**Kick-off: geared stepper actuator with a power-off brake**

A firm that sells desktop robot arms to schools and small workshops wants a ready-made drive for one joint. It will buy 10,000 a year from us, under contract. Today its arms drop when the power fails, and its customers complain about it.

What the joint needs:
- 1.8 N m continuous, 2.05 N m peak and 700 degrees a second at the output. One full step may turn it by 0.3 degrees at most, and play must stay under 1.5 degrees.
- 100 N across the output shaft, at the middle of its free length.
- With the power off it holds the peak torque with at least a third in hand. The brake may stay released for a whole shift.
- Supply 24 V. Holding still with the brake released takes 17.4 W at most, measured with cold windings.

Where it lives: dry indoor air up to 40 °C, bolted to an aluminium arm link that cools like a plate 100 mm square. Insulation to class 130 (B).

What it fits: a pocket 48 mm square and 120 mm deep behind the mounting face, with one side open for the leads. The link has a recess for a 22 mm pilot, 2 mm high, and four M3 screws on a 28 mm circle. The arm's hub takes an 8 mm shaft, 7 mm over its flat, standing out 20 mm. The motor's own front face stays NEMA 17 (22 mm pilot, four M3 on a 31 mm square), because our test stands hold motors by it. The next joint carries this one, so mass is 750 g at most.

Cost aim: 45 euros ex works.

We have presses, lathes, mills, grinders, gear cutting, moulding and winding in house. Suppliers nearby do forging, extrusion, casting, sintering, rubber, sheet metal, springs, heat treatment, plating and circuit boards, and we buy catalogue parts freely.

---

**How much gearing 24 volts allow**

The test stands fix the motor's frame: NEMA 17, 42.3 mm square, which enters the 48 mm pocket. With a 31 mm stack I expect about 0.55 N m of holding torque, and 0.707 of that, 0.39 N m, when microstepping. That is an estimate until one runs on the stand. At 90 % gear efficiency, 2.05 N m needs a ratio of 2.05 / (0.39 × 0.9) = 5.8. The step limit asks for 1.8 / 0.3 = 6.

Speed sets the upper end. I estimate 20 V of back voltage at 805 rpm, so 24 V is used up near 970 rpm, a ratio of 8.3. Two gear stages of 3.5 each would need about 1,430 rpm and some 35 V, so they are out.

A single spur pair of 10 and 60 teeth at module 0.4 puts the motor 14 mm beside the output. The motor's far side would then lie 35 mm from the shaft, where the pocket gives 24. So it's one planetary stage, on centre: sun 10, ring 59, ratio 1 + 59/10 = 6.9. Three planets fit at equal angles because (10 + 59) / 3 is a whole number. They have 24 teeth and run on a 7 mm radius, with profile shift to bring the sun into mesh there.

The sun's root is only 3.3 mm across, which leaves no wall for a bore. I therefore cut it on the end of the rotor shaft, in case-hardened 16MnCr5. A 3.3 mm neck behind it gives the hob its run-out and lets the sun shift a little, so that the planets share the load.

At peak each planet pin carries 2.05 / (3 × 0.007) = 98 N. On a bush 3 mm in bore and 6 long that is 5.4 MPa, easy for a catalogue wrapped bush on a hardened needle roller. The price aim favours both over ground pins and needle cages. It also makes the ring gear the gearhead's outer wall, which saves a housing. Ring, carrier and output shaft are turned from quenched and tempered 42CrMo4 bar and need no hardening afterwards.

**Keeping the rotor off the stator**

Torque wants a small air gap, and I choose 0.07 mm. The tolerances of lugs, seats, bearings, bore and core add up to 0.053 mm off centre at worst, and the shaft's knurl adds 0.0075. That leaves 0.0095 mm for the run-out inside the bearings, so their grade has to be worked out before release, and the centring must be direct. Each end cap therefore has four 2 mm lugs, bored in line with its bearing seat, which grip the stack's ground corners. Screws alone, in clearance holes, could not do that.

Stator and rotor are stamped from 0.5 mm M400-50A, 62 and 56 sheets, bonded. The stator bore is honed and the rotor ground. Two NdFeB rings lie between three rotor packs, with the middle pack half a tooth out of step. The shaft runs in two 625 bearings, preloaded by a wave washer, with a shim chosen for each motor.

The brake takes 0.28 A × 24 V = 6.7 W, which leaves 10.7 W for the motor. Eight coils of 40 turns in 0.40 mm wire give 1.9 ohms a phase, and 2 × 1.68² × 1.9 = 10.7 W, so 1.68 A is the rating.

The caps and the adapter are die-cast in A380. At 10,000 a year casting pays for its dies, because the caps' deep rooms would otherwise all be milled. It asks for draft, 1 degree outside the caps and 4 inside. The bearing housing is round, so it is turned from 6061 bar. Those four pieces come to about 30 cm³; in steel they would add some 150 g and break the mass limit.

**Holding the arm without power**

A brake on the output would have to hold the joint's full torque. On the rotor it needs 6.9 times less, so it goes on the rear shaft. One spring presses an armature on a friction disc with 73 N. Two faces at a friction of 0.25 and a mean radius of 12.3 mm hold 2 × 0.25 × 73 × 12.3 = 450 N mm, or 3.1 N m at the output. The price of this place is that the hold passes through the gears: a broken tooth lets the arm go. At twice that friction the brake would grip with 0.9 N m, which puts 0.9 / (3 × 0.002) = 150 N on each sun tooth in mesh. With a factor of 4.5 for the tooth's shape, its root sees 150 × 4.5 / (7 × 0.4) = 241 MPa, a third of the ring gear's yield. The blow as the play closes comes on top, so the gears must still be proved by emergency stops under load.

The coil must beat the spring across the air gap, which has to stay tiny. Three brass sleeves set it by their length. They come in graded sets, and the right set gives 0.10 to 0.14 mm. They also guide the armature. I estimate 120 N of pull with a hot coil at 21.6 V, and a lift up to a worn gap of 0.19 mm. After that, shorter sleeves reset it. The coil is potted in the steel magnet body, so its heat reaches the wall and it should take 24 V all shift.

The 45 euros leave no room for an encoder, so the host counts steps. That makes the brake's looseness matter. I expect the braked rotor to rock 1.6 degrees, and the motor pulls back into step from 3.6, half a tooth pitch. Overloaded, it would drop the arm with the brake lifted, and safety against that is missed. The arm needs a position sensor, at extra cost, whose place and resolution have to be worked out with the buyer, and at a lost step the host must cut the current to both motor and brake.

**The shaft the arm hangs on**

Two 688 bearings sit 6 mm apart on either side of a 1 mm shoulder. The 100 N acts 11.8 mm ahead of the front one, which carries 100 × 17.8 / 6 = 297 N, about half of a static rating of some 600 N. A wider spacing would ease it but lengthen the gearhead. The shaft's stub is pressed into the carrier, 0.014 to 0.035 mm tight, so that reversing brings no play; a flat backs it up.

**Leads and assembly**

Four 1.4 mm leads are soldered to a small FR4 board on the rear insulator and bonded into a grommet in the cap, so a pull stops there. The brake's 3 mm cable leaves on the same side. Both end in keyed plugs with 3 A contacts.

The motor closes with four M3×40 screws and can be tested on its NEMA 17 face. The gearhead is screwed shut from behind through the adapter, then held to the motor by four M3×6 screws that a driver reaches beside the ring gear. The brake is stacked as a unit and held by two M2.5×28 screws. Either unit comes off without opening the motor.

**Against the brief**

The model that follows has no position sensor, no guard and no winding for full load at top speed. Its release waits for the first two and for the grade of the rotor's bearings, and for the winding if the arm needs it.

- Torque: to be tested. I expect pull-out at 0.39 × 6.9 × 0.9 = 2.4 N m at low speed.
- 700 degrees a second: 805 rpm at the rotor, to be tested. Torque falls off toward this speed, so full load there is missed. If the arm needs it, coils of fewer, thicker turns and more current have to be worked out, with their heat and their driver.
- Step: met, 0.26 degrees.
- Play: to be tested. Tooth play of 0.08 mm in each mesh gives 0.65 degrees and the bushes 0.25, so 0.9 nominal, or 1.1 with the brake on.
- 100 N across the shaft: met, 297 N on the worse bearing.
- Power-off hold: 1.5 times the peak at a friction of 0.25, to be tested. Oil or dust would lower it, so a rubber ring, glued round the brake plate, closes the brake's rim up to the magnet body, whose back has no bore. The ring is EPDM, which bears the heat but swells in oil; if oil can reach the joint, it must be fluororubber instead.
- Brake released all shift: to be tested.
- 24 V and 17.4 W cold: to be tested. The nominal 10.7 + 6.7 W leaves nothing in hand for the spread of the windings. Hot, they draw about 20 W. So the connection sheet has the host halve the brake's voltage 0.2 s after lifting: 12 V × 0.14 A = 1.7 W, 12.4 W in all when cold.
- Class 130: to be tested. I estimate 123 °C in the winding on the stated link. On plastic it would reach about 150 °C, and the host would have to cut the current at rest. Plain PA6 would age too fast at this heat, so the insulators are a heat-stabilised PA66 listed for this class. Safe touch is missed: the metal round the winding and the link that cools it can burn a pupil's hand. The arm needs a vented guard over both, which has to be worked out on the buyer's link. That costs cooling, with only 7 °C in hand, so touch and winding heat must be tested with it on, and past 130 °C the motor's insulation must go up to class 155.
- Pocket: met, 42.3 mm square and 104 mm deep over the rear screw heads. The cables bend out through the open side.
- Interfaces: met, 22 mm pilot, M3 on 28 mm, 8 mm shaft, 7 mm over its flat, standing out 20 mm, NEMA 17 on the motor.
- Mass: to be weighed. The pieces as drawn come to about 705 g and the leads to some 10, so 715 g, still under the limit.
- Cost: not costed. The castings, catalogue pins and bushes, the ring gear as housing and the missing encoder serve it.

design.py (build123d, millimetres) builds the pieces and their assembly, and ends with product, the parts list, where each made piece names the folder of its shop programs. Its other words: bodies: what moves as one, the first standing still; joins: how the copies of a body hold; joints: a tree, each at 0 in the pose drawn; after: joints that move first; flexible: thin and springy; stops: copies that meet at the end of a range; couples: gears, screws, belts and cables; springs: their two ends; cables: drawn only; order: each copy with the way it comes from, and how far; show: about six seconds of the product at work; planet: wheels on a carrier; part_of: the larger machine; in_place: wound, tied or threaded where it sits; yearly: how many are made in a year; spec: the ratings, loads, sizes and flows of such a product; drives: what moves each axis; tools: tool points with their payload; tolerances: datums, sizes and fits that matter, by piece. Part 1 of 2:

FILE: design.py
"""NEMA 17 hybrid stepper actuator with a 6.9:1 planetary gearhead and a spring-applied brake."""
import math

from build123d import *


# Every piece is built about its own Z axis. A station (*_AT) lies along the shaft, from the motor's rear face.
LEAD_IN = 0.3
PRESS = 0.02
BEARING_PRESS = 0.006  # k5 on shafts; the outer rings slide in their seats
PILOT_PLAY = 0.01
M3, M3_CLEAR, M3_CLOSE, M3_COUNTERBORE = 3.0, 3.4, 3.2, 6.0
M25, M25_CLEAR = 2.5, 2.9
PITCH = {M25: 0.45, M3: 0.5}

# End caps. NEMA 17 face: four M3 on a 31 square, pilot 22 x 2
FRAME = 42.3
NEMA_HOLES = 31.0
PILOT_D, PILOT_H = 22.0, 2.0
CAP_CORNER_D = 54.0
REAR_CAP_H, FRONT_CAP_H = 9.0, 8.0
LUG_H = 2.0  # four lugs, bored in line with the bearing seat, centre each cap on the stack's ground corners
OUTER_DRAFT, INNER_DRAFT = 1.0, 4.0
CAP_FLOOR = 2.0
CAP_ROOM, CAP_ROOM_DIAGONAL, CAP_ROOM_R = 39.0, 37.0, 3.0  # room for the end turns
CAP_FILLET = 0.8
BOSS_D, BEARING_OFF = 20.0, 2.0  # the bearings stand off the stack's ends
CAP_HOLE_D = 12.0
TIE_SEAT, TIE_SCREW_L = 3.6, 40.0
PLATE_BOSS_D, PLATE_BOSS_H, PLATE_BOSS_WEB = 5.5, 5.0, 2.5
BRAKE_PILOT_D, BRAKE_PILOT_H = 19.9, 1.2

# Stator
SHEET = 0.5
STATOR_SHEETS = 62
STACK_W, STACK_CORNER_D = 42.0, 51.0
STACK_H = STATOR_SHEETS * SHEET
STATOR_BORE = 22.0
POLES, POLE_TEETH, POLE_W = 8, 6, 4.2
YOKE_R, SHOE_R, SLOT_MOUTH = 18.0, 12.3, 1.4
TOOTH_GAP, TOOTH_DEPTH, POLE_TOOTH_ANGLE = 0.8, 0.6, 7.0
SLOT_ANGLE = 180 / POLES

# Insulators, coils and connection board
LINER_PLAY, LINER_WALL, LINER_H, MOULD_DRAFT = 0.05, 1.0, 15.3, 0.55
LINER = LINER_PLAY + LINER_WALL
LINER_MOUTH = 1.6
FLANGE_T, FLANGE_BORE = 0.9, 23.4
LIP_R, LIP_W = 12.6, 6.0
COIL_L, END_TURN_H, END_TURN_R = 3.75, 2.5, 2.0
NEEDLE_LANE = 1.1  # stays free between two coils, for a winding needle of 0.9
COIL_R = YOKE_R - LINER - COIL_L / 2
RIM_H = FLANGE_T + END_TURN_H
BOARD_LIFT, BOARD_SEAT_ANGLES = 1.0, (45, 135)  # four seats keep the board off the end turns
PEG_D, PEG_H, PEG_HOLE_D = 0.9, 1.0, 1.2
BOARD_T, BOARD_IN_R, BOARD_OUT_R, BOARD_FOOT, BOARD_TOP = 0.8, 10.7, 17.6, 3.0, 15.8
LEAD_PAD_PITCH, LEAD_PAD_Y = 1.8, (BOARD_IN_R + BOARD_TOP) / 2
COIL_PAD_R, COIL_PAD_ANGLES = 13.4, [SLOT_ANGLE * k for k in (1, 3, 5, 7)]  # over the gaps between the coils

# Lead grommet
GROMMET_W, GROMMET_H = 8.0, 7.0
WINDOW_W, WINDOW_H, WINDOW_SILL = 4.6, 4.3, 1.0
NOTCH_DRAFT = 3.0
GROMMET_PLAY = 0.1
GROMMET_TOP = GROMMET_H - 2 * GROMMET_PLAY
GROMMET_FLANGE_W, GROMMET_FLANGE_T, GROMMET_IN_R = 10.0, 0.9, 18.1
GROMMET_L = FRAME / 2 - GROMMET_IN_R
BOND_UP, BOND_L = 0.5, 2.0

# Rotor
ROTOR_TEETH = 50
AIR_GAP = 0.07  # between the honed stator and the ground rotor
ROTOR_D = STATOR_BORE - 2 * AIR_GAP
PACK_SHEETS = (14, 28, 14)
MAGNET_D, MAGNET_BORE, MAGNET_T = 20.0, 6.3, 1.5  # 380 uWb each, of which the steel shaft shunts 60
KNURL_D, ROTOR_BORE, KNURL_EDGE = 6.08, 6.0, 0.1  # over the crests, which are ground after knurling
SHAFT_D, SLIP_BORE = 5.0, 5.1
TAIL_FLAT, CENTRE_D, CENTRE_H = 0.5, 1.5, 1.3
SPACER_D, SPACER_L, SPACER_EDGE = 7.5, 1.5, 0.1
BEARING_D, BEARING_W = 16.0, 5.0  # 625 and 688
LAND_625, SHIELD_625, LAND_688, SHIELD_688, BALL_BAND_R, BALL_PLAY = 8.5, 9.1, 10.6, 11.0, 0.5, 0.04
WAVE_GAP, WAVE_T, WAVE_D, WAVE_BORE = 0.7, 0.2, 15.7, 12.3
ROTOR_SHIM_T = 0.5  # picked from 0.1 to 1.2 for the gauged stack and rotor, so that the wave washer's gap holds within 0.1

# Gearhead housing
ADAPTER_T, ADAPTER_BLEND_R, ADAPTER_DRAFT = 5.0, 3.0, 1.5
RING_D, RING_L = 35.5, 16.0
NOSE_D, NOSE_L = 36.0, 9.0
ADAPTER_HOLE_D, RECESS_H = 9.0, 2.2
ADAPTER_SEAT, ADAPTER_SCREW_L, GEAR_SEAT, GEAR_SCREW_L = 2.5, 6.0, 2.8, 25.0
SPIGOT_D, SPIGOT_H, SOCKET_H = 25.0, 1.3, 2.0
GEAR_SCREW_CIRCLE = 30.2
MOUNT_CIRCLE, MOUNT_THREAD_L, MOUNT_DRILL_L = 28.0, 6.0, 7.0  # 36 mm gearhead face: four M3 on 28
SHOULDER_D, SHOULDER_W = 14.0, 1.0

# Gearing
MODULE, PRESSURE_ANGLE, BACKLASH = 0.4, 20, 0.04
SUN_TEETH, PLANET_TEETH, RING_TEETH, PLANETS = 10, 24, 59, 3
SUN_SHIFT, PLANET_SHIFT = 0.4, 0.15  # the ring has the planets' shift
SUN_D, PLANET_D, RING_BORE = 4.96, 10.5, 23.0  # tip circles; the front bearing passes over the sun
SUN_ROOT_D = MODULE * (SUN_TEETH - 2.5 + 2 * SUN_SHIFT)
PLANET_ROOT_D = MODULE * (PLANET_TEETH - 2.5 + 2 * PLANET_SHIFT)
RING_ROOT_D = MODULE * (RING_TEETH + 2.5 + 2 * PLANET_SHIFT)
SUN_W = 8.5
NECK_D, NECK_L, NECK_R = 3.3, 4.2, 1.5  # the hob runs out here, and the sun can give to share the load among the planets
FACE_W, END_PLAY = 7.0, 0.2
ORBIT_R = MODULE * (RING_TEETH - PLANET_TEETH) / 2
RATIO = 1 + RING_TEETH / SUN_TEETH
PIN_D, PIN_L, PIN_PRESS = 3.0, 11.8, 0.012  # DIN 5402 needle roller
PLANET_BORE, BUSH_L, BUSH_PLAY = 4.5, 6.0, 0.03  # ISO 3547 wrapped bush
CARRIER_D, CARRIER_T = 21.5, 5.0
THRUST_D, THRUST_BORE, THRUST_T = 24.6, 8.0, 0.5

# Output shaft
OUTPUT_D, OUTPUT_STANDS = 8.0, 20.0
OUTPUT_CHAMFER = 0.5
OUTPUT_FLAT, OUTPUT_FLAT_L = 1.0, 15.0
STUB_D, STUB_FLAT, STUB_L = 7.0, 0.8, 4.4  # it ends inside the carrier, 1 clear of the sun
STUB_PRESS = 0.035  # the press fit carries the reversing torque without play, and the flat backs it up
COLLAR_D, COLLAR_T = 9.6, 0.5
GROOVE_D, GROOVE_W, CLIP_T = 7.6, 0.9, 0.8  # DIN 471 for an 8 shaft
SHIM_D, SHIM_BORE, SHIM_T = 10.0, 8.1, 0.2  # picked from 0.1 to 0.5 to take up the end play

# Brake
PLATE_D, PLATE_T = 39.0, 3.5
DISC_D, DISC_T = 27.5, 4.0
BRAKE_D, ARMATURE_T, BODY_L = 38.0, 2.5, 15.0
STROKE = 0.12
SLEEVES, SLEEVE_CIRCLE, SLEEVE_D, SLEEVE_START = 3, 33.0, 4.5, 30
SLEEVE_SEAT_D, SLEEVE_SEAT_H = 4.55, 1.0
SLEEVE_L = SLEEVE_SEAT_H + DISC_T + ARMATURE_T + STROKE
ARMATURE_NOTCH_W, PLATE_NOTCH_W = 4.7, 5.5
HEAD_RECESS_W, HEAD_RECESS_H = 7.0, 2.4
EXIT_W, EXIT_H = 6.0, 5.0
BEAD_D, BEAD_H, BEAD_EDGE_R, BEAD_BELOW, CABLE_BELOW = 7.0, 1.5, 1.4, 2.3, 3.0
BRAKE_SCREW_L, PLATE_SCREW_L, PLATE_RECESS_H = 25.0, 28.0, 1.2
SLEEVE_BORE, SLEEVE_EDGE = 2.7, 0.1
PLATE_BORE, ARMATURE_BORE = 20.0, 5.0
TRACK_BORE, DISC_RELIEF = 21.5, 0.5  # only the disc's rim rubs
HUB_W, HUB_R, HUB_L, HUB_BORE, HUB_PLAY, HUB_CLEAR = 12.0, 1.0, 4.8, 5.03, 0.04, 0.8
SET_SCREW_UP, SET_SCREW_L = HUB_L / 2, 3.0
POLE_D, POCKET_D, POCKET_H = 17.0, 28.4, 11.8
SPRING_BORE, SPRING_POCKET_H, SPRING_SEAT_H = 8.5, 11.8, 0.6
SPRING_D, SPRING_WIRE, SPRING_COILS, SPRING_FREE = 8.0, 1.3, 5, 16.3
SPRING_L = SPRING_POCKET_H + STROKE + SPRING_SEAT_H
BOBBIN_BORE, BOBBIN_CORE_D, BOBBIN_D, BOBBIN_L, BOBBIN_WALL = 17.2, 19.0, 28.1, 10.9, 0.9
BOBBIN_FILLET, BOBBIN_GATE_FLAT, BRAKE_COIL_D, POTTING_T = 0.3, 0.5, 27.8, 0.7
DUST_D, DUST_LAP, DUST_PLAY = 41.4, 2.0, 0.1  # the ring laps over the magnet body, and clears the cable's bead

# Leads
LEAD_D, BRAKE_CABLE_D = 1.4, 3.0
LEAD_STEP = LEAD_D + 0.1
INNER_PAIR_AT, OUTER_PAIR_AT = 3.8, 5.1
LEAD_EXITS = [(-LEAD_STEP, OUTER_PAIR_AT), (-LEAD_STEP / 2, INNER_PAIR_AT), (LEAD_STEP / 2, INNER_PAIR_AT), (LEAD_STEP, OUTER_PAIR_AT)]
WINDING_WIRE_D, BRAKE_CORE_D, BRAKE_CORE_L = 0.4, 1.1, 8.0
PLUG_PITCH, PLUG_L, PLUG_T = 2.5, 7.8, 4.1  # JST XH

# Stations
STACK_AT = REAR_CAP_H
STACK_END = STACK_AT + STACK_H
MOTOR_L = STACK_END + FRONT_CAP_H
REAR_BEARING_AT, FRONT_BEARING_AT = STACK_AT - BEARING_OFF - BEARING_W, STACK_END + BEARING_OFF
ROTOR_SHIM_AT = REAR_BEARING_AT - WAVE_GAP - ROTOR_SHIM_T
KNURL_AT = STACK_AT - BEARING_OFF + SPACER_L
BOARD_AT, GROMMET_AT = STACK_AT - RIM_H - BOARD_LIFT, STACK_AT - GROMMET_H
RING_AT = MOTOR_L + ADAPTER_T
NOSE_AT = RING_AT + RING_L
PLANET_AT = RING_AT + SOCKET_H
SUN_AT = PLANET_AT + FACE_W - END_PLAY - SUN_W
CARRIER_AT = PLANET_AT + FACE_W + END_PLAY
OUTPUT_BEARINGS_AT = (NOSE_AT - SPIGOT_H, NOSE_AT - SPIGOT_H + BEARING_W + SHOULDER_W)
SHIM_AT = OUTPUT_BEARINGS_AT[1] + BEARING_W
OUTPUT_END = NOSE_AT + NOSE_L + OUTPUT_STANDS
STUB_AT = CARRIER_AT + CARRIER_T - STUB_L
OUTPUT_L = OUTPUT_END - STUB_AT
GROOVE_UP = SHIM_AT + SHIM_T + CLIP_T - GROOVE_W - STUB_AT
DISC_AT = -PLATE_T - DISC_T
SHAFT_AT = DISC_AT + HUB_CLEAR
SHAFT_L = SUN_AT + SUN_W - SHAFT_AT
ARMATURE_AT = DISC_AT - ARMATURE_T
POLE_FACE_AT = ARMATURE_AT - STROKE
BODY_AT = POLE_FACE_AT - BODY_L
BOBBIN_AT, SPRING_AT = POLE_FACE_AT - POCKET_H, POLE_FACE_AT - SPRING_POCKET_H

UP = (Align.CENTER, Align.CENTER, Align.MIN)
DOWN = (Align.CENTER, Align.CENTER, Align.MAX)
FLIP = Rot(0, 180, 0)


def polar(r, degrees):
    return r * math.cos(math.radians(degrees)), r * math.sin(math.radians(degrees))


def lean(height, degrees):
    return height * math.tan(math.radians(degrees))


def round_edges(builder, d):
    return builder.edges().filter_by(GeomType.CIRCLE).filter_by(lambda e: math.isclose(e.radius, d / 2))


CORNER_HOLES = [(x * NEMA_HOLES / 2, y * NEMA_HOLES / 2) for x, y in ((1, 1), (-1, 1), (-1, -1), (1, -1))]
GEAR_HOLES = [polar(GEAR_SCREW_CIRCLE / 2, 90 * k) for k in range(4)]
MOUNT_HOLES = [polar(MOUNT_CIRCLE / 2, 45 + 90 * k) for k in range(4)]
SLEEVE_ANGLES = [SLEEVE_START + 360 / SLEEVES * k for k in range(SLEEVES)]
SLEEVE_HOLES = [polar(SLEEVE_CIRCLE / 2, a) for a in SLEEVE_ANGLES]
SPARE_ANGLES = [a + 180 / SLEEVES for a in SLEEVE_ANGLES]
PLATE_ANGLES = SPARE_ANGLES[1:]  # the cable takes the first spare place
PLATE_HOLES = [polar(SLEEVE_CIRCLE / 2, a) for a in PLATE_ANGLES]
PLANET_ANGLES = [360 / PLANETS * (k + 0.5) for k in range(PLANETS)]
PIN_HOLES = [polar(ORBIT_R, a) for a in PLANET_ANGLES]
PEGS = [polar(LIP_R, a) for a in BOARD_SEAT_ANGLES]
LEAD_PADS = [((k - 1.5) * LEAD_PAD_PITCH, LEAD_PAD_Y) for k in range(4)]
COIL_PADS = [polar(COIL_PAD_R, a) for a in COIL_PAD_ANGLES]


# Sketches that several pieces share

def half_section(*points):
    """Half of a round piece, from (diameter, z) points."""
    with BuildSketch(Plane.XZ) as section:
        Polygon(*[(d / 2, z) for d, z in points], align=None)
    return section.sketch


def seat_section(d, mouth, floor):
    """A bore with a lead-in at its mouth."""
    inward = math.copysign(LEAD_IN, floor - mouth)
    return half_section((0, mouth), (d + 2 * LEAD_IN, mouth), (d, mouth + inward), (d, floor), (0, floor))


def spigot_section(d, root, tip, edge=LEAD_IN):
    """A round boss with a lead-in at its tip."""
    return half_section((0, root), (d, root), (d, tip - math.copysign(edge, tip - root)), (d - 2 * edge, tip), (0, tip))


def frame_outline(width, corner_d):
    with BuildSketch() as outline:
        Rectangle(width, width)
        Circle(corner_d / 2, mode=Mode.INTERSECT)
    return outline.sketch


def flatted_circle(d, flat):
    """A D shape with its flat toward -Y."""
    with BuildSketch() as outline:
        Circle(d / 2)
        with Locations((0, flat - d)):
            Rectangle(d, d, mode=Mode.SUBTRACT)
    return outline.sketch


def rim_notches(width, angles):
    """Round-ended notches from the sleeve circle out through the brake's rim."""
    with BuildSketch() as notches:
        for a in angles:
            with Locations(polar(SLEEVE_CIRCLE / 2 + width / 2, a)):
                SlotCenterToCenter(width, width, rotation=a)
    return notches.sketch


def gear_outline(teeth, root_d, tip_d, shift=0.0, backlash=BACKLASH):
    """Involute teeth, the first on +X."""
    pressure = math.radians(PRESSURE_ANGLE)
    pitch_d = MODULE * teeth
    base, root, tip = pitch_d / 2 * math.cos(pressure), root_d / 2, tip_d / 2
    thickness = MODULE * (math.pi / 2 + 2 * shift * math.tan(pressure)) - backlash
    foot = max(base, root)

    def half(r):
        roll = math.acos(base / r)
        return math.degrees(thickness / pitch_d + math.tan(pressure) - pressure - math.tan(roll) + roll)

    with BuildSketch() as outline:
        with BuildLine():
            for k in range(teeth):
                a, step = 360 * k / teeth, 360 / teeth
                for side in (-1, 1):
                    ThreePointArc(*[polar(r, a + side * half(r)) for r in (foot, (foot + tip) / 2, tip)])
                    if foot > root:
                        Line(polar(root, a + side * half(foot)), polar(foot, a + side * half(foot)))
                ThreePointArc(polar(tip, a - half(tip)), polar(tip, a), polar(tip, a + half(tip)))
                ThreePointArc(polar(root, a + half(foot)), polar(root, a + step / 2), polar(root, a + step - half(foot)))
        make_face()
    return outline.sketch


def slot_corners(inset=0.0):
    """The five corners of a winding slot that lies along +X, inset from the iron."""
    c, s = polar(1, SLOT_ANGLE)
    side, yoke, shoe = POLE_W / 2 + inset, YOKE_R - inset, SHOE_R + inset
    near, far = (shoe, (shoe * s - side) / c), (yoke * c + side * s, yoke * s - side * c)
    return [(near[0], -near[1]), (far[0], -far[1]), (yoke / c, 0), far, near]


def liner_outline(thinning):
    """The wall that lines one winding slot, open at the slot's mouth."""
    with BuildSketch() as outline:
        Polygon(*slot_corners(LINER_PLAY + thinning), align=None)
        Polygon(*slot_corners(LINER - thinning), align=None, mode=Mode.SUBTRACT)
        with Locations((SHOE_R, 0)):
            Rectangle(4 * LINER, LINER_MOUTH + 2 * thinning, mode=Mode.SUBTRACT)
    return outline.sketch


def grommet_outline(play, height):
    """The lead notch as seen from outside, open end at +Y."""
    foot = GROMMET_W / 2 - play - lean(GROMMET_H, NOTCH_DRAFT)
    top = foot + lean(height, NOTCH_DRAFT)
    with BuildSketch() as outline:
        Polygon((-foot, 0), (foot, 0), (top, height), (-top, height), align=None)
    return outline.sketch


def exit_outline(plane):
    """The U notch for the brake's cable, down from the pole face."""
    with BuildSketch(plane) as outline:
        SlotOverall(2 * EXIT_H, EXIT_W, rotation=90)
    return outline.sketch


# Motor

def cap_shell(height, screw_bosses=()):
    """What both die-cast end caps share: outer face on z = 0, open side up."""
    with BuildPart() as shell:
        extrude(frame_outline(FRAME, CAP_CORNER_D), height + LUG_H, taper=OUTER_DRAFT)
        with BuildSketch(Plane.XY.offset(height + LUG_H)) as room:
            grow = 2 * lean(LUG_H, INNER_DRAFT)
            Rectangle(CAP_ROOM + grow, CAP_ROOM + grow)
            Rectangle(CAP_ROOM_DIAGONAL + grow, CAP_ROOM_DIAGONAL + grow, rotation=45, mode=Mode.INTERSECT)
            fillet(room.vertices(), CAP_ROOM_R)
        extrude(amount=CAP_FLOOR - height - LUG_H, taper=INNER_DRAFT, mode=Mode.SUBTRACT)
        boss_h, screw_boss_h = height - BEARING_OFF - CAP_FLOOR, PLATE_BOSS_H - CAP_FLOOR
        with Locations((0, 0, CAP_FLOOR)):
            Cone(BOSS_D / 2 + lean(boss_h, INNER_DRAFT), BOSS_D / 2, boss_h, align=UP)
        for x, y in screw_bosses:
            with BuildSketch(Plane.XY.offset(CAP_FLOOR)):  # webbed to the corner's wall
                corner = Vector(math.copysign(1, x), math.copysign(1, y)).normalized()
                with Locations(Vector(x, y) + corner * PLATE_BOSS_WEB / 2):
                    SlotCenterToCenter(PLATE_BOSS_WEB, PLATE_BOSS_D, rotation=math.copysign(45, x * y))
            extrude(amount=screw_boss_h, taper=INNER_DRAFT)
        fillet(shell.edges().filter_by_position(Axis.Z, CAP_FLOOR - 0.01, CAP_FLOOR + 0.01), CAP_FILLET)
    return shell.part


def make_front_cap():
    with BuildPart() as cap:
        add(cap_shell(FRONT_CAP_H))
        revolve(spigot_section(PILOT_D - PILOT_PLAY, 0, -PILOT_H), Axis.Z)
        revolve(seat_section(STACK_CORNER_D, FRONT_CAP_H + LUG_H, FRONT_CAP_H), Axis.Z, mode=Mode.SUBTRACT)
        mouth = FRONT_CAP_H - BEARING_OFF
        revolve(seat_section(BEARING_D, mouth, mouth - BEARING_W), Axis.Z, mode=Mode.SUBTRACT)
        Hole(CAP_HOLE_D / 2)
        with Locations(*CORNER_HOLES):
            Hole(M3 / 2)
    return cap.part


def lead_notch():
    with BuildPart() as notch:
        with BuildSketch(Plane((0, FRAME / 2, GROMMET_AT), x_dir=(1, 0, 0), z_dir=(0, -1, 0))):
            add(grommet_outline(0, GROMMET_H + LUG_H))
        extrude(amount=GROMMET_L)
    return notch.part


def make_rear_cap():
    with BuildPart() as cap:
        add(cap_shell(REAR_CAP_H, PLATE_HOLES))
        revolve(spigot_section(BRAKE_PILOT_D, 0, -BRAKE_PILOT_H), Axis.Z)
        revolve(seat_section(STACK_CORNER_D, REAR_CAP_H + LUG_H, REAR_CAP_H), Axis.Z, mode=Mode.SUBTRACT)
        revolve(seat_section(BEARING_D, REAR_CAP_H - BEARING_OFF, ROTOR_SHIM_AT), Axis.Z, mode=Mode.SUBTRACT)
        add(lead_notch(), mode=Mode.SUBTRACT)
        Hole(CAP_HOLE_D / 2)
        with Locations(*PLATE_HOLES):
            Hole(M25 / 2)
        with Locations(*SLEEVE_HOLES):  # the tips of the brake's screws clock it here
            Hole(M25_CLEAR / 2)
        with Locations(FLIP), Locations(*CORNER_HOLES):
            CounterBoreHole(M3_CLOSE / 2, M3_COUNTERBORE / 2, TIE_SEAT)
    return cap.part


def stator_bore_outline(stock=0):
    """The bore with the gaps between each pole's teeth."""
    gaps = [360 / POLES * p + POLE_TOOTH_ANGLE * (k - POLE_TEETH / 2) for p in range(POLES) for k in range(1, POLE_TEETH)]
    with BuildSketch() as outline:
        Circle(STATOR_BORE / 2 - stock)
        with Locations(*[Location(polar(STATOR_BORE / 2, a), a) for a in gaps]):
            Rectangle(2 * TOOTH_DEPTH, TOOTH_GAP)
    return outline.sketch


def make_stator_lamination():
    with BuildPart() as lamination:
        with BuildSketch():
            add(frame_outline(STACK_W, STACK_CORNER_D - PILOT_PLAY))
            add(stator_bore_outline(), mode=Mode.SUBTRACT)
            with PolarLocations(0, POLES, SLOT_ANGLE):
                Polygon(*slot_corners(), align=None, mode=Mode.SUBTRACT)
            with PolarLocations(SHOE_R, POLES, SLOT_ANGLE):
                Rectangle(POLE_W, SLOT_MOUTH, mode=Mode.SUBTRACT)
            with Locations(*CORNER_HOLES):
                Circle(M3_CLEAR / 2, mode=Mode.SUBTRACT)
        extrude(amount=SHEET)
    return lamination.part


def make_insulator():
    """Flange on the stack's end at z = 0, slot liners below it, coil guides above."""
    with BuildPart() as liner:
        loft([liner_outline(0), Pos(0, 0, -LINER_H) * liner_outline(lean(LINER_H, MOULD_DRAFT))], ruled=True)
    with BuildPart() as insulator:
        with BuildSketch():
            RegularPolygon(YOKE_R - LINER_PLAY, POLES, major_radius=False, rotation=SLOT_ANGLE)
            Circle(FLANGE_BORE / 2, mode=Mode.SUBTRACT)
            with PolarLocations(0, POLES, SLOT_ANGLE):
                Polygon(*slot_corners(LINER), align=None, mode=Mode.SUBTRACT)
            with PolarLocations(SHOE_R, POLES, SLOT_ANGLE):
                Rectangle(4 * LINER, LINER_MOUTH, mode=Mode.SUBTRACT)
        extrude(amount=FLANGE_T)
        with BuildSketch():
            RegularPolygon(YOKE_R - LINER_PLAY, POLES, major_radius=False, rotation=SLOT_ANGLE)
            RegularPolygon(YOKE_R - LINER, POLES, major_radius=False, rotation=SLOT_ANGLE, mode=Mode.SUBTRACT)
            with PolarLocations(LIP_R, POLES):
                Rectangle(LINER_WALL, LIP_W)
        extrude(amount=RIM_H)
        with Locations(*[Pos(*polar(r, a), RIM_H) * Rot(0, 0, a) for r in (LIP_R, YOKE_R - LINER + LINER_WALL / 2) for a in BOARD_SEAT_ANGLES]):
            Box(LINER_WALL, LIP_W, BOARD_LIFT, align=UP)
        with Locations(*[(x, y, RIM_H + BOARD_LIFT) for x, y in PEGS]):
            Cylinder(PEG_D / 2, PEG_H, align=UP)
        chamfer(insulator.edges().group_by(Axis.Z)[-1], PEG_H - BOARD_T)
        with PolarLocations(0, POLES, SLOT_ANGLE):
            add(liner.part)
    return insulator.part


def make_stator_coil():
    """40 turns round a pole that points along X, in more layers toward the yoke: they take 7.7 of its 9.4 mm2."""
    wide, long = POLE_W + 2 * LINER, STACK_H + 2 * FLANGE_T
    c, s = polar(1, SLOT_ANGLE)
    with BuildPart() as coil:
        for x in (-COIL_L / 2, COIL_L / 2):
            with BuildSketch(Plane.YZ.offset(x)):
                RectangleRounded((2 * (COIL_R + x) * s - NEEDLE_LANE) / c, long + 2 * END_TURN_H, END_TURN_R)
        loft(ruled=True)
        Box(2 * COIL_L, wide, long, mode=Mode.SUBTRACT)
    return coil.part


def make_connection_board():
    with BuildPart() as board:
        with BuildSketch():
            Circle(BOARD_OUT_R)
            Circle(BOARD_IN_R, mode=Mode.SUBTRACT)
            with Locations((0, (BOARD_FOOT + BOARD_TOP) / 2)):
                Rectangle(FRAME, BOARD_TOP - BOARD_FOOT, mode=Mode.INTERSECT)
            with Locations(*PEGS):
                Circle(PEG_HOLE_D / 2, mode=Mode.SUBTRACT)
        extrude(amount=BOARD_T)
    return board.part


def grommet_window():
    with BuildPart() as window:
        with BuildSketch(Plane.XY.offset(GROMMET_L)):
            with Locations((0, WINDOW_SILL + WINDOW_H / 2)):
                RectangleRounded(WINDOW_W, WINDOW_H, 0.5)
        extrude(amount=-GROMMET_L, taper=MOULD_DRAFT)
    return window.part


def make_lead_grommet():
    """The leads pass along Z; the flange at z = 0 lies inside the cap's wall."""
    with BuildPart() as grommet:
        extrude(grommet_outline(GROMMET_PLAY, GROMMET_TOP), GROMMET_L, taper=MOULD_DRAFT)
        with Locations((0, (GROMMET_TOP + WINDOW_SILL) / 2)):
            Box(GROMMET_FLANGE_W, GROMMET_TOP - WINDOW_SILL, GROMMET_FLANGE_T, align=UP)
        add(grommet_window(), mode=Mode.SUBTRACT)
    return grommet.part


def make_lead_potting():
    """Bonds the four leads into the grommet, so that a pull doesn't reach their solder joints."""
    with BuildPart() as potting:
        add(grommet_window())
        with Locations((0, 0, BOND_UP)):
            Box(FRAME, FRAME, BOND_L, align=UP, mode=Mode.INTERSECT)
        with Locations(*[(x, station - GROMMET_AT) for x, station in LEAD_EXITS]):
            Cylinder(LEAD_D / 2, GROMMET_L, align=UP, mode=Mode.SUBTRACT)
    return potting.part


def make_rotor_shaft():
    """The sun is cut on its end. Core and front bearing stop on the collar, the rear bearing's spacer on the knurl's shoulder."""
    journal_d = SHAFT_D + BEARING_PRESS
    knurl, collar, journal, sun = (station - SHAFT_AT for station in (KNURL_AT, STACK_END, FRONT_BEARING_AT, SUN_AT))
    with BuildPart() as shaft:
        revolve(spigot_section(journal_d, knurl, 0), Axis.Z)
        revolve(spigot_section(KNURL_D, collar, knurl, KNURL_EDGE), Axis.Z)  # straight knurl under the laminations
        revolve(spigot_section(SPACER_D, collar, journal, SPACER_EDGE), Axis.Z)
        revolve(spigot_section(journal_d, journal, sun - NECK_L - NECK_R), Axis.Z)
        with Locations((0, 0, journal)):
            Cylinder(journal_d / 2 - LEAD_IN, sun - journal, align=UP)
        extrude(Pos(0, 0, sun) * gear_outline(SUN_TEETH, SUN_ROOT_D, SUN_D, SUN_SHIFT), SUN_W, dir=(0, 0, 1))
        with BuildSketch(Plane.XZ):
            with Locations((NECK_D / 2 + NECK_R, sun - NECK_L / 2)):
                SlotCenterToCenter(NECK_L, 2 * NECK_R, rotation=90)
            with Locations((SUN_D / 2, SHAFT_L)):  # leads the teeth into mesh
                RegularPolygon(LEAD_IN, 4)
        revolve(axis=Axis.Z, mode=Mode.SUBTRACT)
        with Locations((0, TAIL_FLAT - SHAFT_D, 0)):  # drives the brake hub, which stops on its end
            Box(SHAFT_D, SHAFT_D, HUB_L, align=UP, mode=Mode.SUBTRACT)
        with Locations(Location(), Pos(0, 0, SHAFT_L) * FLIP):  # teeth and journals are finished between these centres
            Cone(CENTRE_D / 2, 0, CENTRE_H, align=UP, mode=Mode.SUBTRACT)
    return shaft.part


def rotor_outline(stock=0):
    with BuildSketch() as outline:
        Circle(ROTOR_D / 2 + stock)
        with PolarLocations(ROTOR_D / 2, ROTOR_TEETH):
            Rectangle(2 * TOOTH_DEPTH, TOOTH_GAP, mode=Mode.SUBTRACT)
    return outline.sketch


def make_rotor_lamination():
    with BuildPart() as lamination:
        extrude(rotor_outline(), SHEET)
        Hole(ROTOR_BORE / 2)
    return lamination.part


def tube(outside, bore, length, edge=0.0):
    with BuildPart() as ring:
        Cylinder(outside / 2, length, align=UP)
        if edge:
            chamfer(ring.edges().filter_by(GeomType.CIRCLE), edge)
        Hole(bore / 2)
    return ring.part


def make_rotor_magnet():
    return tube(MAGNET_D, MAGNET_BORE, MAGNET_T)


def make_rotor_spacer():
    return tube(SPACER_D, SLIP_BORE, SPACER_L, SPACER_EDGE)


def make_rotor_shim():
    return tube(WAVE_D, WAVE_BORE, ROTOR_SHIM_T)


def make_wave_washer():
    """As fitted: pressed down from 1.2, it preloads both bearings with 20 N."""
    rise, reach = WAVE_GAP - WAVE_T, WAVE_D / 2
    with BuildPart() as washer:
        with BuildSketch(Plane.XZ):
            with BuildLine():
                ThreePointArc((-reach, 0), (0, rise), (reach, 0))
                ThreePointArc((-reach, WAVE_T), (0, WAVE_GAP), (reach, WAVE_T))
                Line((-reach, 0), (-reach, WAVE_T))
                Line((reach, 0), (reach, WAVE_T))
            make_face()
        extrude(amount=WAVE_D, both=True)
        Cylinder(reach - 0.05, 4 * WAVE_GAP, mode=Mode.INTERSECT)
        Hole(WAVE_BORE / 2)
    return washer.part


# Gearhead

def adapter_outline(grow=0.0):
    with BuildSketch() as outline:
        add(frame_outline(FRAME + 2 * grow, CAP_CORNER_D + 2 * grow))
        fillet(outline.vertices(), ADAPTER_BLEND_R + grow)
    return outline.sketch


def make_adapter_plate():
    with BuildPart() as plate:
        extrude(adapter_outline(), ADAPTER_T, taper=ADAPTER_DRAFT)
        revolve(spigot_section(SPIGOT_D - PILOT_PLAY, ADAPTER_T, ADAPTER_T + SPIGOT_H), Axis.Z)
        revolve(seat_section(PILOT_D, 0, RECESS_H), Axis.Z, mode=Mode.SUBTRACT)  # takes the NEMA 17 pilot
        Hole(ADAPTER_HOLE_D / 2)
        with Locations(*[(x, y, ADAPTER_T) for x, y in CORNER_HOLES]):
            CounterBoreHole(M3_CLEAR / 2, M3_COUNTERBORE / 2, ADAPTER_SEAT)
        with Locations(FLIP), Locations(*GEAR_HOLES):
            CounterBoreHole(M3_CLEAR / 2, M3_COUNTERBORE / 2, GEAR_SEAT)
    return plate.part


def ring_teeth_outline():
    return gear_outline(RING_TEETH, RING_BORE, RING_ROOT_D, PLANET_SHIFT, -BACKLASH)


def make_ring_gear():
    with BuildPart() as ring:
        Cylinder(RING_D / 2, RING_L, align=UP)
        chamfer(ring.edges().filter_by(GeomType.CIRCLE), LEAD_IN)
        extrude(ring_teeth_outline(), RING_L, dir=(0, 0, 1), mode=Mode.SUBTRACT)
        revolve(seat_section(SPIGOT_D, 0, SOCKET_H), Axis.Z, mode=Mode.SUBTRACT)
        revolve(seat_section(SPIGOT_D, RING_L, RING_L - SOCKET_H), Axis.Z, mode=Mode.SUBTRACT)
        with Locations(*GEAR_HOLES):
            Hole(M3_CLOSE / 2)
    return ring.part


def make_bearing_housing():
    """Its face on the ring gear is z = 0."""
    shoulder = BEARING_W - SPIGOT_H
    with BuildPart() as housing:
        Cylinder(NOSE_D / 2, NOSE_L, align=UP)
        chamfer(housing.edges().filter_by(GeomType.CIRCLE), LEAD_IN)
        revolve(spigot_section(SPIGOT_D - PILOT_PLAY, 0, -SPIGOT_H), Axis.Z)
        revolve(spigot_section(PILOT_D - PILOT_PLAY, NOSE_L, NOSE_L + PILOT_H), Axis.Z)  # 22 mounting pilot
        revolve(seat_section(BEARING_D, -SPIGOT_H, shoulder), Axis.Z, mode=Mode.SUBTRACT)
        revolve(seat_section(BEARING_D, NOSE_L + PILOT_H, shoulder + SHOULDER_W), Axis.Z, mode=Mode.SUBTRACT)
        Hole(SHOULDER_D / 2)
        with Locations(*GEAR_HOLES):
            Hole(M3 / 2)
        with Locations(*[(x, y, NOSE_L) for x, y in MOUNT_HOLES]):
            Hole(M3 / 2, MOUNT_THREAD_L)
            Hole((M3 - PITCH[M3]) / 2, MOUNT_DRILL_L)
    return housing.part


def make_planet_gear():
    with BuildPart() as planet:
        extrude(gear_outline(PLANET_TEETH, PLANET_ROOT_D, PLANET_D, PLANET_SHIFT), FACE_W, dir=(0, 0, 1))
        for mouth in (0, FACE_W):
            revolve(seat_section(PLANET_BORE, mouth, FACE_W / 2), Axis.Z, mode=Mode.SUBTRACT)
    return planet.part


def make_carrier():
    with BuildPart() as carrier:
        Cylinder(CARRIER_D / 2, CARRIER_T, align=UP)
        chamfer(carrier.edges().filter_by(GeomType.CIRCLE), LEAD_IN)
        extrude(flatted_circle(STUB_D, STUB_FLAT), CARRIER_T, mode=Mode.SUBTRACT)
        with Locations(*[Pos(x, y) * FLIP for x, y in PIN_HOLES]):
            CounterSinkHole((PIN_D - PIN_PRESS) / 2, PIN_D / 2 + LEAD_IN, counter_sink_angle=90)
    return carrier.part


def make_output_shaft():
    with BuildPart() as shaft:
        revolve(spigot_section(STUB_D + STUB_PRESS, STUB_L, 0), Axis.Z)
        with Locations((0, 0, STUB_L)):
            Cylinder(COLLAR_D / 2, COLLAR_T, align=UP)
        revolve(spigot_section(OUTPUT_D, STUB_L + COLLAR_T, OUTPUT_L, OUTPUT_CHAMFER), Axis.Z)
        with Locations((0, 0, STUB_L)):  # bearing seat
            Cylinder((OUTPUT_D + BEARING_PRESS) / 2, GROOVE_UP - STUB_L, align=UP)
        with Locations((0, 0, GROOVE_UP)):
            add(tube(COLLAR_D, GROOVE_D, GROOVE_W), mode=Mode.SUBTRACT)
        with Locations((0, STUB_FLAT - STUB_D, 0)):  # driven by the carrier
            Box(STUB_D, STUB_D, STUB_L, align=UP, mode=Mode.SUBTRACT)
        with Locations((0, OUTPUT_FLAT - OUTPUT_D, OUTPUT_L)):
            Box(OUTPUT_D, OUTPUT_D, OUTPUT_FLAT_L, align=DOWN, mode=Mode.SUBTRACT)
    return shaft.part


def make_thrust_washer():
    return tube(THRUST_D, THRUST_BORE, THRUST_T)


def make_planet_bush():
    return tube(PLANET_BORE + PRESS, PIN_D + BUSH_PLAY, BUSH_L)


def make_shim():
    return tube(SHIM_D, SHIM_BORE, SHIM_T)


def make_planet_pin():
    with BuildPart() as pin:
        Cylinder(PIN_D / 2, PIN_L, align=UP)
        chamfer(pin.edges().filter_by(GeomType.CIRCLE), LEAD_IN)
    return pin.part


def make_circlip():
    """DIN 471, 8 x 0.8."""
    with BuildPart() as clip:
        with BuildSketch():
            with Locations((0, -0.3)):
                Circle(5)
            with Locations((0, 5.2)):
                RectangleRounded(5.6, 3.4, 1)
                Rectangle(0.8, 6, mode=Mode.SUBTRACT)
            Circle(GROOVE_D / 2, mode=Mode.SUBTRACT)
            with Locations((-1.6, 5.5), (1.6, 5.5)):
                Circle(0.6, mode=Mode.SUBTRACT)
        extrude(amount=CLIP_T)
    return clip.part


# Brake

def notched_disc(d, width, angles):
    with BuildSketch() as outline:
        Circle(d / 2)
        add(rim_notches(width, angles), mode=Mode.SUBTRACT)
        fillet([v for e in outline.edges().filter_by(GeomType.LINE) for v in e.vertices() if math.hypot(v.X, v.Y) > d / 2 - 0.01], 0.8)
    return outline.sketch


def make_brake_plate():
    """The friction face is z = 0. Its bore sits on the rear cap's pilot, and the sleeves stand in its three seats."""
    with BuildPart() as seat:
        revolve(seat_section(SLEEVE_SEAT_D, 0, SLEEVE_SEAT_H), Axis.Z)
    with BuildPart() as plate:
        extrude(notched_disc(PLATE_D, PLATE_NOTCH_W, SPARE_ANGLES), PLATE_T)
        Hole(PLATE_BORE / 2)
        with Locations(*SLEEVE_HOLES):
            Hole(M25 / 2)
            add(seat.part, mode=Mode.SUBTRACT)
    return plate.part


def make_armature():
    """The sleeves take either set of three notches, and the spring the seat in either face, so it fits any way round."""
    with BuildPart() as armature:
        extrude(notched_disc(BRAKE_D, ARMATURE_NOTCH_W, SLEEVE_ANGLES + SPARE_ANGLES), ARMATURE_T)
        Hole(ARMATURE_BORE / 2)
        for mouth, floor in ((0, SPRING_SEAT_H), (ARMATURE_T, ARMATURE_T - SPRING_SEAT_H)):
            revolve(seat_section(SPRING_BORE, mouth, floor), Axis.Z, mode=Mode.SUBTRACT)
    return armature.part


def hub_outline(grow=0.0):
    with BuildSketch() as outline:
        RectangleRounded(HUB_W + 2 * grow, HUB_W + 2 * grow, HUB_R + grow)
    return outline.sketch


def make_friction_disc(stock=0):
    rim_d, floor_d = DISC_D - 2 * lean(DISC_T / 2 + stock, OUTER_DRAFT), TRACK_BORE - 2 * DISC_RELIEF
    side = [(0, DISC_RELIEF), (floor_d, DISC_RELIEF), (TRACK_BORE + 2 * stock, -stock), (rim_d, -stock)]
    with BuildPart() as disc:
        revolve(half_section(*side, (DISC_D, DISC_T / 2), *[(d, DISC_T - z) for d, z in reversed(side)]), Axis.Z)
        extrude(hub_outline(HUB_PLAY - stock), DISC_T, mode=Mode.SUBTRACT)
        webs = disc.faces().filter_by(Plane.XY).sort_by(Axis.Z)[1:3]
        chamfer([edge for web in webs for edge in web.inner_wires()[0].edges()], LEAD_IN + stock)
    return disc.part


def make_brake_hub():
    with BuildPart() as hub:
        extrude(hub_outline(), HUB_L)
        extrude(flatted_circle(HUB_BORE, TAIL_FLAT), HUB_L, mode=Mode.SUBTRACT)
        with BuildSketch(Plane.XZ):
            with Locations((0, SET_SCREW_UP)):
                Circle(M25 / 2)
        extrude(amount=HUB_W, mode=Mode.SUBTRACT)
    return hub.part


def make_brake_sleeve():
    return tube(SLEEVE_D, SLEEVE_BORE, SLEEVE_L, SLEEVE_EDGE)


def make_magnet_body():
    """Back at z = 0, pole faces on top."""
    with BuildPart() as body:
        Cylinder(BRAKE_D / 2, BODY_L, align=UP)
        with Locations((0, 0, BODY_L - POCKET_H)):
            add(tube(POCKET_D, POLE_D, POCKET_H), mode=Mode.SUBTRACT)
        rims = body.edges().filter_by(GeomType.CIRCLE).group_by(Axis.Z)
        chamfer(rims[0] + rims[-1], LEAD_IN)
        revolve(seat_section(SPRING_BORE, BODY_L, BODY_L - SPRING_POCKET_H), Axis.Z, mode=Mode.SUBTRACT)
        with Locations(*SLEEVE_HOLES, *PLATE_HOLES):
            Hole(M25_CLEAR / 2)
        extrude(rim_notches(HEAD_RECESS_W, SLEEVE_ANGLES), HEAD_RECESS_H, mode=Mode.SUBTRACT)
        extrude(rim_notches(HEAD_RECESS_W, PLATE_ANGLES), PLATE_RECESS_H, mode=Mode.SUBTRACT)
        outward = Plane((0, (POLE_D + POCKET_D) / 4, BODY_L), x_dir=(-1, 0, 0), z_dir=(0, 1, 0))
        extrude(exit_outline(outward), BRAKE_D / 2, mode=Mode.SUBTRACT)
    return body.part


def make_brake_bobbin():
    rim = BOBBIN_WALL - lean((BOBBIN_D - BOBBIN_CORE_D) / 2, OUTER_DRAFT)
    with BuildPart() as bobbin:
        revolve(half_section(
            (BOBBIN_BORE + 2 * lean(BOBBIN_L, MOULD_DRAFT), 0), (BOBBIN_D, 0), (BOBBIN_D, rim), (BOBBIN_CORE_D, BOBBIN_WALL),
            (BOBBIN_CORE_D, BOBBIN_L - BOBBIN_WALL), (BOBBIN_D, BOBBIN_L - rim), (BOBBIN_D, BOBBIN_L), (BOBBIN_BORE, BOBBIN_L)), Axis.Z)
        fillet(round_edges(bobbin, BOBBIN_CORE_D), BOBBIN_FILLET)
        split(bisect_by=Plane.YZ.offset(BOBBIN_D / 2 - BOBBIN_GATE_FLAT), keep=Keep.BOTTOM)  # keeps the gate's stub off the pocket's wall
    return bobbin.part


def make_brake_coil():
    """1200 turns, 0.17 over the enamel, take 35 of its 40 mm2; the splices to the cable lie in the body's notch."""
    with BuildPart() as coil:
        add(tube(BRAKE_COIL_D, BOBBIN_CORE_D, BOBBIN_L - 2 * BOBBIN_WALL))
        fillet(round_edges(coil, BOBBIN_CORE_D), BOBBIN_FILLET)
    return coil.part


def make_potting():
    """Seals the coil, leads its heat to the pocket's wall, fills the cable notch and ends in a bead that grips the cable. The pole face is z = 0."""
    floor = BOBBIN_L - POCKET_H
    outward = Plane((0, 0, 0), x_dir=(-1, 0, 0), z_dir=(0, 1, 0))
    with BuildPart() as potting:
        with Locations(outward), Locations((0, -BEAD_BELOW, BRAKE_D / 2)):
            Cylinder(BEAD_D / 2, 2 * BEAD_H)
        fillet(potting.edges().sort_by(Axis.Y)[-1], BEAD_EDGE_R)
        Cylinder(BRAKE_D / 2, BODY_L, mode=Mode.SUBTRACT)
        with BuildPart():
            extrude(exit_outline(outward), BRAKE_D)
            Cylinder(BRAKE_D / 2, BODY_L, mode=Mode.INTERSECT)
            Hole(BOBBIN_D / 2)
        with Locations((0, 0, floor)):
            add(tube(POCKET_D, POLE_D, POTTING_T))
        with Locations((0, 0, -POCKET_H)):  # round the bobbin's flanges
            add(tube(POCKET_D, BOBBIN_D, BOBBIN_L))
        with Locations((0, 0, BOBBIN_WALL - POCKET_H)):  # round the winding
            add(tube(POCKET_D, BRAKE_COIL_D, BOBBIN_L - 2 * BOBBIN_WALL))
        split(bisect_by=Plane.XY.offset(floor + POTTING_T), keep=Keep.BOTTOM)
        with Locations(outward), Locations((0, -CABLE_BELOW)):
            Cylinder(BRAKE_CABLE_D / 2, BRAKE_D, align=UP, mode=Mode.SUBTRACT)
    return potting.part


def make_dust_ring():
    """As fitted: glued round the brake plate, with a lip on the magnet body that leaves room for the cable's bead. The pole face is z = 0."""
    lip_d = BRAKE_D + PILOT_PLAY
    with BuildPart() as ring:
        revolve(half_section(
            (lip_d, -DUST_LAP), (DUST_D, -DUST_LAP), (DUST_D, -POLE_FACE_AT),
            (PLATE_D, -POLE_FACE_AT), (PLATE_D, -LEAD_IN), (lip_d, -LEAD_IN)), Axis.Z)
        with BuildSketch(Plane((0, 0, 0), x_dir=(-1, 0, 0), z_dir=(0, 1, 0))):
            with Locations((0, -BEAD_BELOW)):
                Circle(BEAD_D / 2 + DUST_PLAY)
            with Locations((0, -DUST_PLAY)):
                Rectangle(2 * BEAD_D, 2 * BEAD_D, align=(Align.CENTER, Align.MAX), mode=Mode.INTERSECT)
        extrude(amount=BRAKE_D, mode=Mode.SUBTRACT)
    return ring.part


def make_brake_spring():
    return tube(SPRING_D, SPRING_D - 2 * SPRING_WIRE, SPRING_L)


# Standard parts

def make_inner_ring(bore, land_d):
    with BuildPart() as ring:
        add(tube(land_d, bore, BEARING_W))
        with Locations((0, 0, BEARING_W / 2)):
            Torus(land_d / 2, BALL_BAND_R)
    return ring.part


def make_outer_ring(land_d, shield_bore):
    with BuildPart() as ring:
        add(tube(BEARING_D, shield_bore, BEARING_W, LEAD_IN))
        with Locations((0, 0, BEARING_W / 2)):
            Torus(land_d / 2, BALL_BAND_R + BALL_PLAY, mode=Mode.SUBTRACT)
    return ring.part


def make_pan_screw(d, length):
    """ISO 7045 or its equal GB 818, cross recess."""
    head_d, head_h = {M25: (5.0, 2.1), M3: (5.6, 2.4)}[d]
    with BuildPart() as screw:
        Cylinder(head_d / 2, head_h, align=UP)
        fillet(screw.edges().sort_by(Axis.Z)[-1], head_h / 2)
        revolve(spigot_section(d, 0, -length), Axis.Z)
        for plane in (Plane.XZ, Plane.YZ):
            with BuildSketch(plane):
                Polygon((-0.5, head_h / 3), (0.5, head_h / 3), (d / 2, head_h), (-d / 2, head_h), align=None)
            extrude(amount=0.3, both=True, mode=Mode.SUBTRACT)
    return screw.part


def make_set_screw():
    """ISO 4026 M2.5."""
    with BuildPart() as screw:
        revolve(spigot_section(M25, 0, -SET_SCREW_L), Axis.Z)
        with BuildSketch():
            RegularPolygon(0.65, 6, major_radius=False)
        extrude(amount=-1.2, mode=Mode.SUBTRACT)
    return screw.part


def make_plug(poles):
    """JST XH housing lying on z = 0: leads enter at y = 0, two ribs key it."""
    width = PLUG_PITCH * (poles - 1) + 3.2
    with BuildPart() as plug:
        with Locations((0, -PLUG_L / 2)):
            Box(width, PLUG_L, PLUG_T, align=UP)
        with Locations((0, -0.4)):
            Box(width + 1.6, 0.8, PLUG_T, align=UP)
        with Locations((0, -PLUG_L / 2, PLUG_T)), GridLocations(width - 2, 0, 2, 1):
            Box(0.8, PLUG_L - 2, 0.7, align=UP)
        with Locations((0, -PLUG_L, PLUG_T / 2)), GridLocations(PLUG_PITCH, 0, poles, 1):
            Box(1, PLUG_L, 1, mode=Mode.SUBTRACT)
    return plug.part


AXIS_HEIGHT = FRAME / 2
FORWARD, BACKWARD = [0, 1, 0], [0, -1, 0]
HANK_AT, HANK_TILT = (-18.5, -25.0, 43.0), 7
HANK_HALF, HANK_END_R, HANK_TURNS, WRAP_R, WRAP_TURNS = 28.0, 4.5, 3, 7.6, 2
WAIST_HALF, HANK_SPREAD = 5.0, 53
BRAKE_CABLE_WAY = [(-7, -34, 47), (-7, -48, 33), (-3, -70, 8)]
MOTOR_PLUG_AT, BRAKE_PLUG_AT = (-38.0, -85.0, 0.0), (0.0, -103.0, 0.0)


def at(station, x=0.0, y=0.0, turn=0.0):
    """The place of a piece whose Z axis lies along the shaft."""
    return Plane((0, 0, AXIS_HEIGHT), x_dir=(-1, 0, 0), z_dir=FORWARD).location * Pos(x, y, station) * Rot(0, 0, turn)


def point(station, x=0.0, y=0.0):
    return [-x, station, y + AXIS_HEIGHT]


def rotor_stack():
    """Places of the rotor's laminations and magnets. Both magnets turn their north face to the middle pack, which is half a tooth out of step."""
    sheets, magnets, station = [], [], STACK_AT
    for pack, count in enumerate(PACK_SHEETS):
        if pack:
            magnets.append(at(station))
            station += MAGNET_T
        sheets += [at(station + k * SHEET, turn=pack % 2 * 180 / ROTOR_TEETH) for k in range(count)]
        station += count * SHEET
    return sheets, magnets


def cable(d, finish, points):
    """A cable on the housing that runs smoothly through its points."""
    points = [Vector(*p) for p in points]
    legs = [(b - a).normalized() / (b - a).length for a, b in zip(points, points[1:])]
    ways = [(a + b).normalized() for a, b in zip(legs[:1] + legs, legs + legs[-1:])]
    return {"d": d, "finish": finish, "through": [["housing", list(p), list(w)] for p, w in zip(points, ways)]}


def motor_lead(k):
    """From its pad through the grommet, round the hank, round the hank's waist and down to the plug."""
    side = k - 1.5
    x, station = LEAD_EXITS[k]
    pad_x, pad_y = LEAD_PADS[k]
    on_board = BOARD_AT - BOARD_T - LEAD_D / 2
    way = [point(on_board, pad_x, pad_y), point(on_board, pad_x, pad_y + 1.8), point(station, x, GROMMET_IN_R + BOND_UP), point(station, x, FRAME / 2),
           point(station - 2, x + 1.2, FRAME / 2 + station), point(-3.5 + side, 6 + side, 26.5), point(-12, 12 + side * LEAD_STEP, 26.8)]
    hank = Pos(*HANK_AT) * Rot(HANK_TILT, 0, 0)
    lane = 3 - k
    wider, lower = polar(LEAD_STEP, HANK_SPREAD)
    end_r, waist = HANK_END_R + lane * wider, (lane + 0.5) * LEAD_STEP
    coiled = []
    for half in range(2 * HANK_TURNS):
        s, level = (-1) ** half, (HANK_TURNS - half) * LEAD_STEP / 2
        lift = level + (side + 1) * lower
        coiled += [(s * waist, s * WAIST_HALF, level), (s * waist, -s * WAIST_HALF, level)]
        coiled += [(s * u, -s * (HANK_HALF + v), lift) for u, v in (polar(end_r, a) for a in range(0, 181, 45))]
    for step in range(8 * WRAP_TURNS + 4):
        u, v = polar(WRAP_R, 45 * step)
        coiled.append((u, WAIST_HALF + side * LEAD_STEP - step * LEAD_STEP / 2, v))
    way += [list((hank * Pos(*p)).position) for p in coiled]
    plug_x, plug_y, _ = MOTOR_PLUG_AT
    return way + [(-32 - side * LEAD_STEP, -44, 30), (plug_x - side * LEAD_STEP, -64, 7), (plug_x - side * PLUG_PITCH, plug_y + 6, PLUG_T / 2),
                  (plug_x - side * PLUG_PITCH, plug_y, PLUG_T / 2)]


def brake_cable():
    station = POLE_FACE_AT - CABLE_BELOW
    bend_r, top = 3 * BRAKE_CABLE_D + 0.5, BRAKE_D / 2 + BEAD_H
    bend = [point(station - bend_r + u, (bend_r - u) * 0.3, top + v) for u, v in (polar(bend_r, a) for a in range(0, 91, 30))]
    plug_x, plug_y, _ = BRAKE_PLUG_AT
    return [point(station, 0, BRAKE_COIL_D / 2), point(station, 0, BRAKE_D / 2), *bend, *BRAKE_CABLE_WAY,
            (plug_x, plug_y + 2 * BRAKE_CORE_L, PLUG_T / 2), (plug_x, plug_y + BRAKE_CORE_L, PLUG_T / 2)]


def brake_core(side):
    """One core, from the end of the sleeve to its contact in the plug."""
    plug_x, plug_y, _ = BRAKE_PLUG_AT
    return [(plug_x + side * BRAKE_CORE_D / 2, plug_y + BRAKE_CORE_L, PLUG_T / 2), (plug_x + side * PLUG_PITCH / 2, plug_y, PLUG_T / 2)]


def coil_link(start, end, r):
    """The winding wire from one coil to the next of its phase, over the front end turns."""
    crown = STACK_END + RIM_H + WINDING_WIRE_D / 2
    angles = range(start, end + 1, 15)
    return [point(crown + (0 if a in (start, end) else 0.6), *polar(r, a)) for a in angles]


def coil_end(pole, pad):
    """The end of a phase, from the corner of its coil's rear end turn, up between two coils to its pad."""
    crown = STACK_AT - RIM_H
    corner = pole + 0.8 * (COIL_PAD_ANGLES[pad] - pole)
    return [point(crown + END_TURN_R / 2, *polar(COIL_R, corner)), point(crown, *COIL_PADS[pad]), point(BOARD_AT, *COIL_PADS[pad])]

def copies(name, count, first=1):
    return [f"{name}-{k}" for k in range(first, first + count)]


def fit(d, z, size, turn=0, **words):
    """A toleranced round face, by a point on its skin."""
    return {"at": [*polar(d / 2, turn), z], "size": size, **words}


def square_sides(width, z):
    """The four toleranced sides by which the hub drives the disc."""
    return [{"at": [*polar(width / 2, 90 * k), z], "place": HUB_PLAY / 2} for k in range(4)]


def put(names, way, travel):
    return {"put": [names] if isinstance(names, str) else names, "from": way, "travel": travel}


if __name__ == "__main__":
    stator_lamination, rotor_lamination = make_stator_lamination(), make_rotor_lamination()
    insulator, stator_coil, magnet = make_insulator(), make_stator_coil(), make_rotor_magnet()
    planet, bush, pin, sleeve = make_planet_gear(), make_planet_bush(), make_planet_pin(), make_brake_sleeve()
    inner_625, outer_625 = make_inner_ring(SHAFT_D, LAND_625), make_outer_ring(LAND_625, SHIELD_625)
    inner_688, outer_688 = make_inner_ring(OUTPUT_D, LAND_688), make_outer_ring(LAND_688, SHIELD_688)
    tie_screw, adapter_screw = make_pan_screw(M3, TIE_SCREW_L), make_pan_screw(M3, ADAPTER_SCREW_L)
    gear_screw, brake_screw, plate_screw = make_pan_screw(M3, GEAR_SCREW_L), make_pan_screw(M25, BRAKE_SCREW_L), make_pan_screw(M25, PLATE_SCREW_L)
    sheet_places, magnet_places = rotor_stack()
    assembly = Compound(children=[
        at(0) * make_rear_cap(),  # Rear cap-1
        at(MOTOR_L) * FLIP * make_front_cap(),  # Front cap-1
        *[at(STACK_AT + k * SHEET) * stator_lamination for k in range(STATOR_SHEETS)],  # Stator lamination
        at(STACK_AT) * FLIP * insulator,  # Insulator-1
        at(STACK_END) * insulator,  # Insulator-2
        *[at(STACK_AT + STACK_H / 2, *polar(COIL_R, 360 / POLES * k), 360 / POLES * k) * stator_coil for k in range(POLES)],  # Stator coil
        at(BOARD_AT) * FLIP * make_connection_board(),  # Connection board-1
        Pos(*point(GROMMET_AT, 0, GROMMET_IN_R)) * make_lead_grommet(),  # Lead grommet-1
        Pos(*point(GROMMET_AT, 0, GROMMET_IN_R)) * make_lead_potting(),  # Lead potting-1
        *[at(TIE_SEAT, *p) * FLIP * tie_screw for p in CORNER_HOLES],  # Tie screw, thread lock
        at(SHAFT_AT) * make_rotor_shaft(),  # Rotor shaft-1
        *[place * rotor_lamination for place in sheet_places],  # Rotor lamination
        *[place * magnet for place in magnet_places],  # Rotor magnet
        at(KNURL_AT - SPACER_L) * make_rotor_spacer(),  # Rotor spacer-1
        *[at(s) * inner_625 for s in (REAR_BEARING_AT, FRONT_BEARING_AT)],  # Rotor bearing inner
        *[at(s) * outer_625 for s in (REAR_BEARING_AT, FRONT_BEARING_AT)],  # Rotor bearing outer
        at(REAR_BEARING_AT - WAVE_GAP) * make_wave_washer(),  # Wave washer-1
        at(ROTOR_SHIM_AT) * make_rotor_shim(),  # Rotor shim-1
        at(MOTOR_L) * make_adapter_plate(),  # Adapter plate-1
        *[at(RING_AT - ADAPTER_SEAT, *p) * adapter_screw for p in CORNER_HOLES],  # Adapter screw, thread lock
        at(RING_AT) * make_ring_gear(),  # Ring gear-1
        at(NOSE_AT) * make_bearing_housing(),  # Bearing housing-1
        *[at(MOTOR_L + GEAR_SEAT, *p) * FLIP * gear_screw for p in GEAR_HOLES],  # Gearhead screw, thread lock
        at(RING_AT + SPIGOT_H) * make_thrust_washer(),  # Thrust washer-1
        *[at(PLANET_AT, *polar(ORBIT_R, a), a * (1 - RING_TEETH / PLANET_TEETH)) * planet for a in PLANET_ANGLES],  # Planet gear
        *[at(PLANET_AT + (FACE_W - BUSH_L) / 2, *p) * bush for p in PIN_HOLES],  # Planet bush
        *[at(CARRIER_AT + CARRIER_T - PIN_L, *p) * pin for p in PIN_HOLES],  # Planet pin
        at(CARRIER_AT) * make_carrier(),  # Carrier-1
        at(STUB_AT) * make_output_shaft(),  # Output shaft-1
        *[at(s) * inner_688 for s in OUTPUT_BEARINGS_AT],  # Output bearing inner
        *[at(s) * outer_688 for s in OUTPUT_BEARINGS_AT],  # Output bearing outer
        at(SHIM_AT) * make_shim(),  # Shim-1
        at(SHIM_AT + SHIM_T) * make_circlip(),  # Circlip-1
        at(-PLATE_T) * make_brake_plate(),  # Brake plate-1
        at(POLE_FACE_AT) * make_dust_ring(),  # Dust ring-1
        *[at(BODY_AT + PLATE_RECESS_H, *p) * FLIP * plate_screw for p in PLATE_HOLES],  # Plate screw, thread lock
        at(SHAFT_AT) * make_brake_hub(),  # Brake hub-1
        at(SHAFT_AT + SET_SCREW_UP, 0, TAIL_FLAT - SHAFT_D / 2 - SET_SCREW_L) * Rot(90, 0, 0) * make_set_screw(),  # Set screw, thread lock-1
        at(DISC_AT) * make_friction_disc(),  # Friction disc-1
        at(ARMATURE_AT) * make_armature(),  # Armature-1
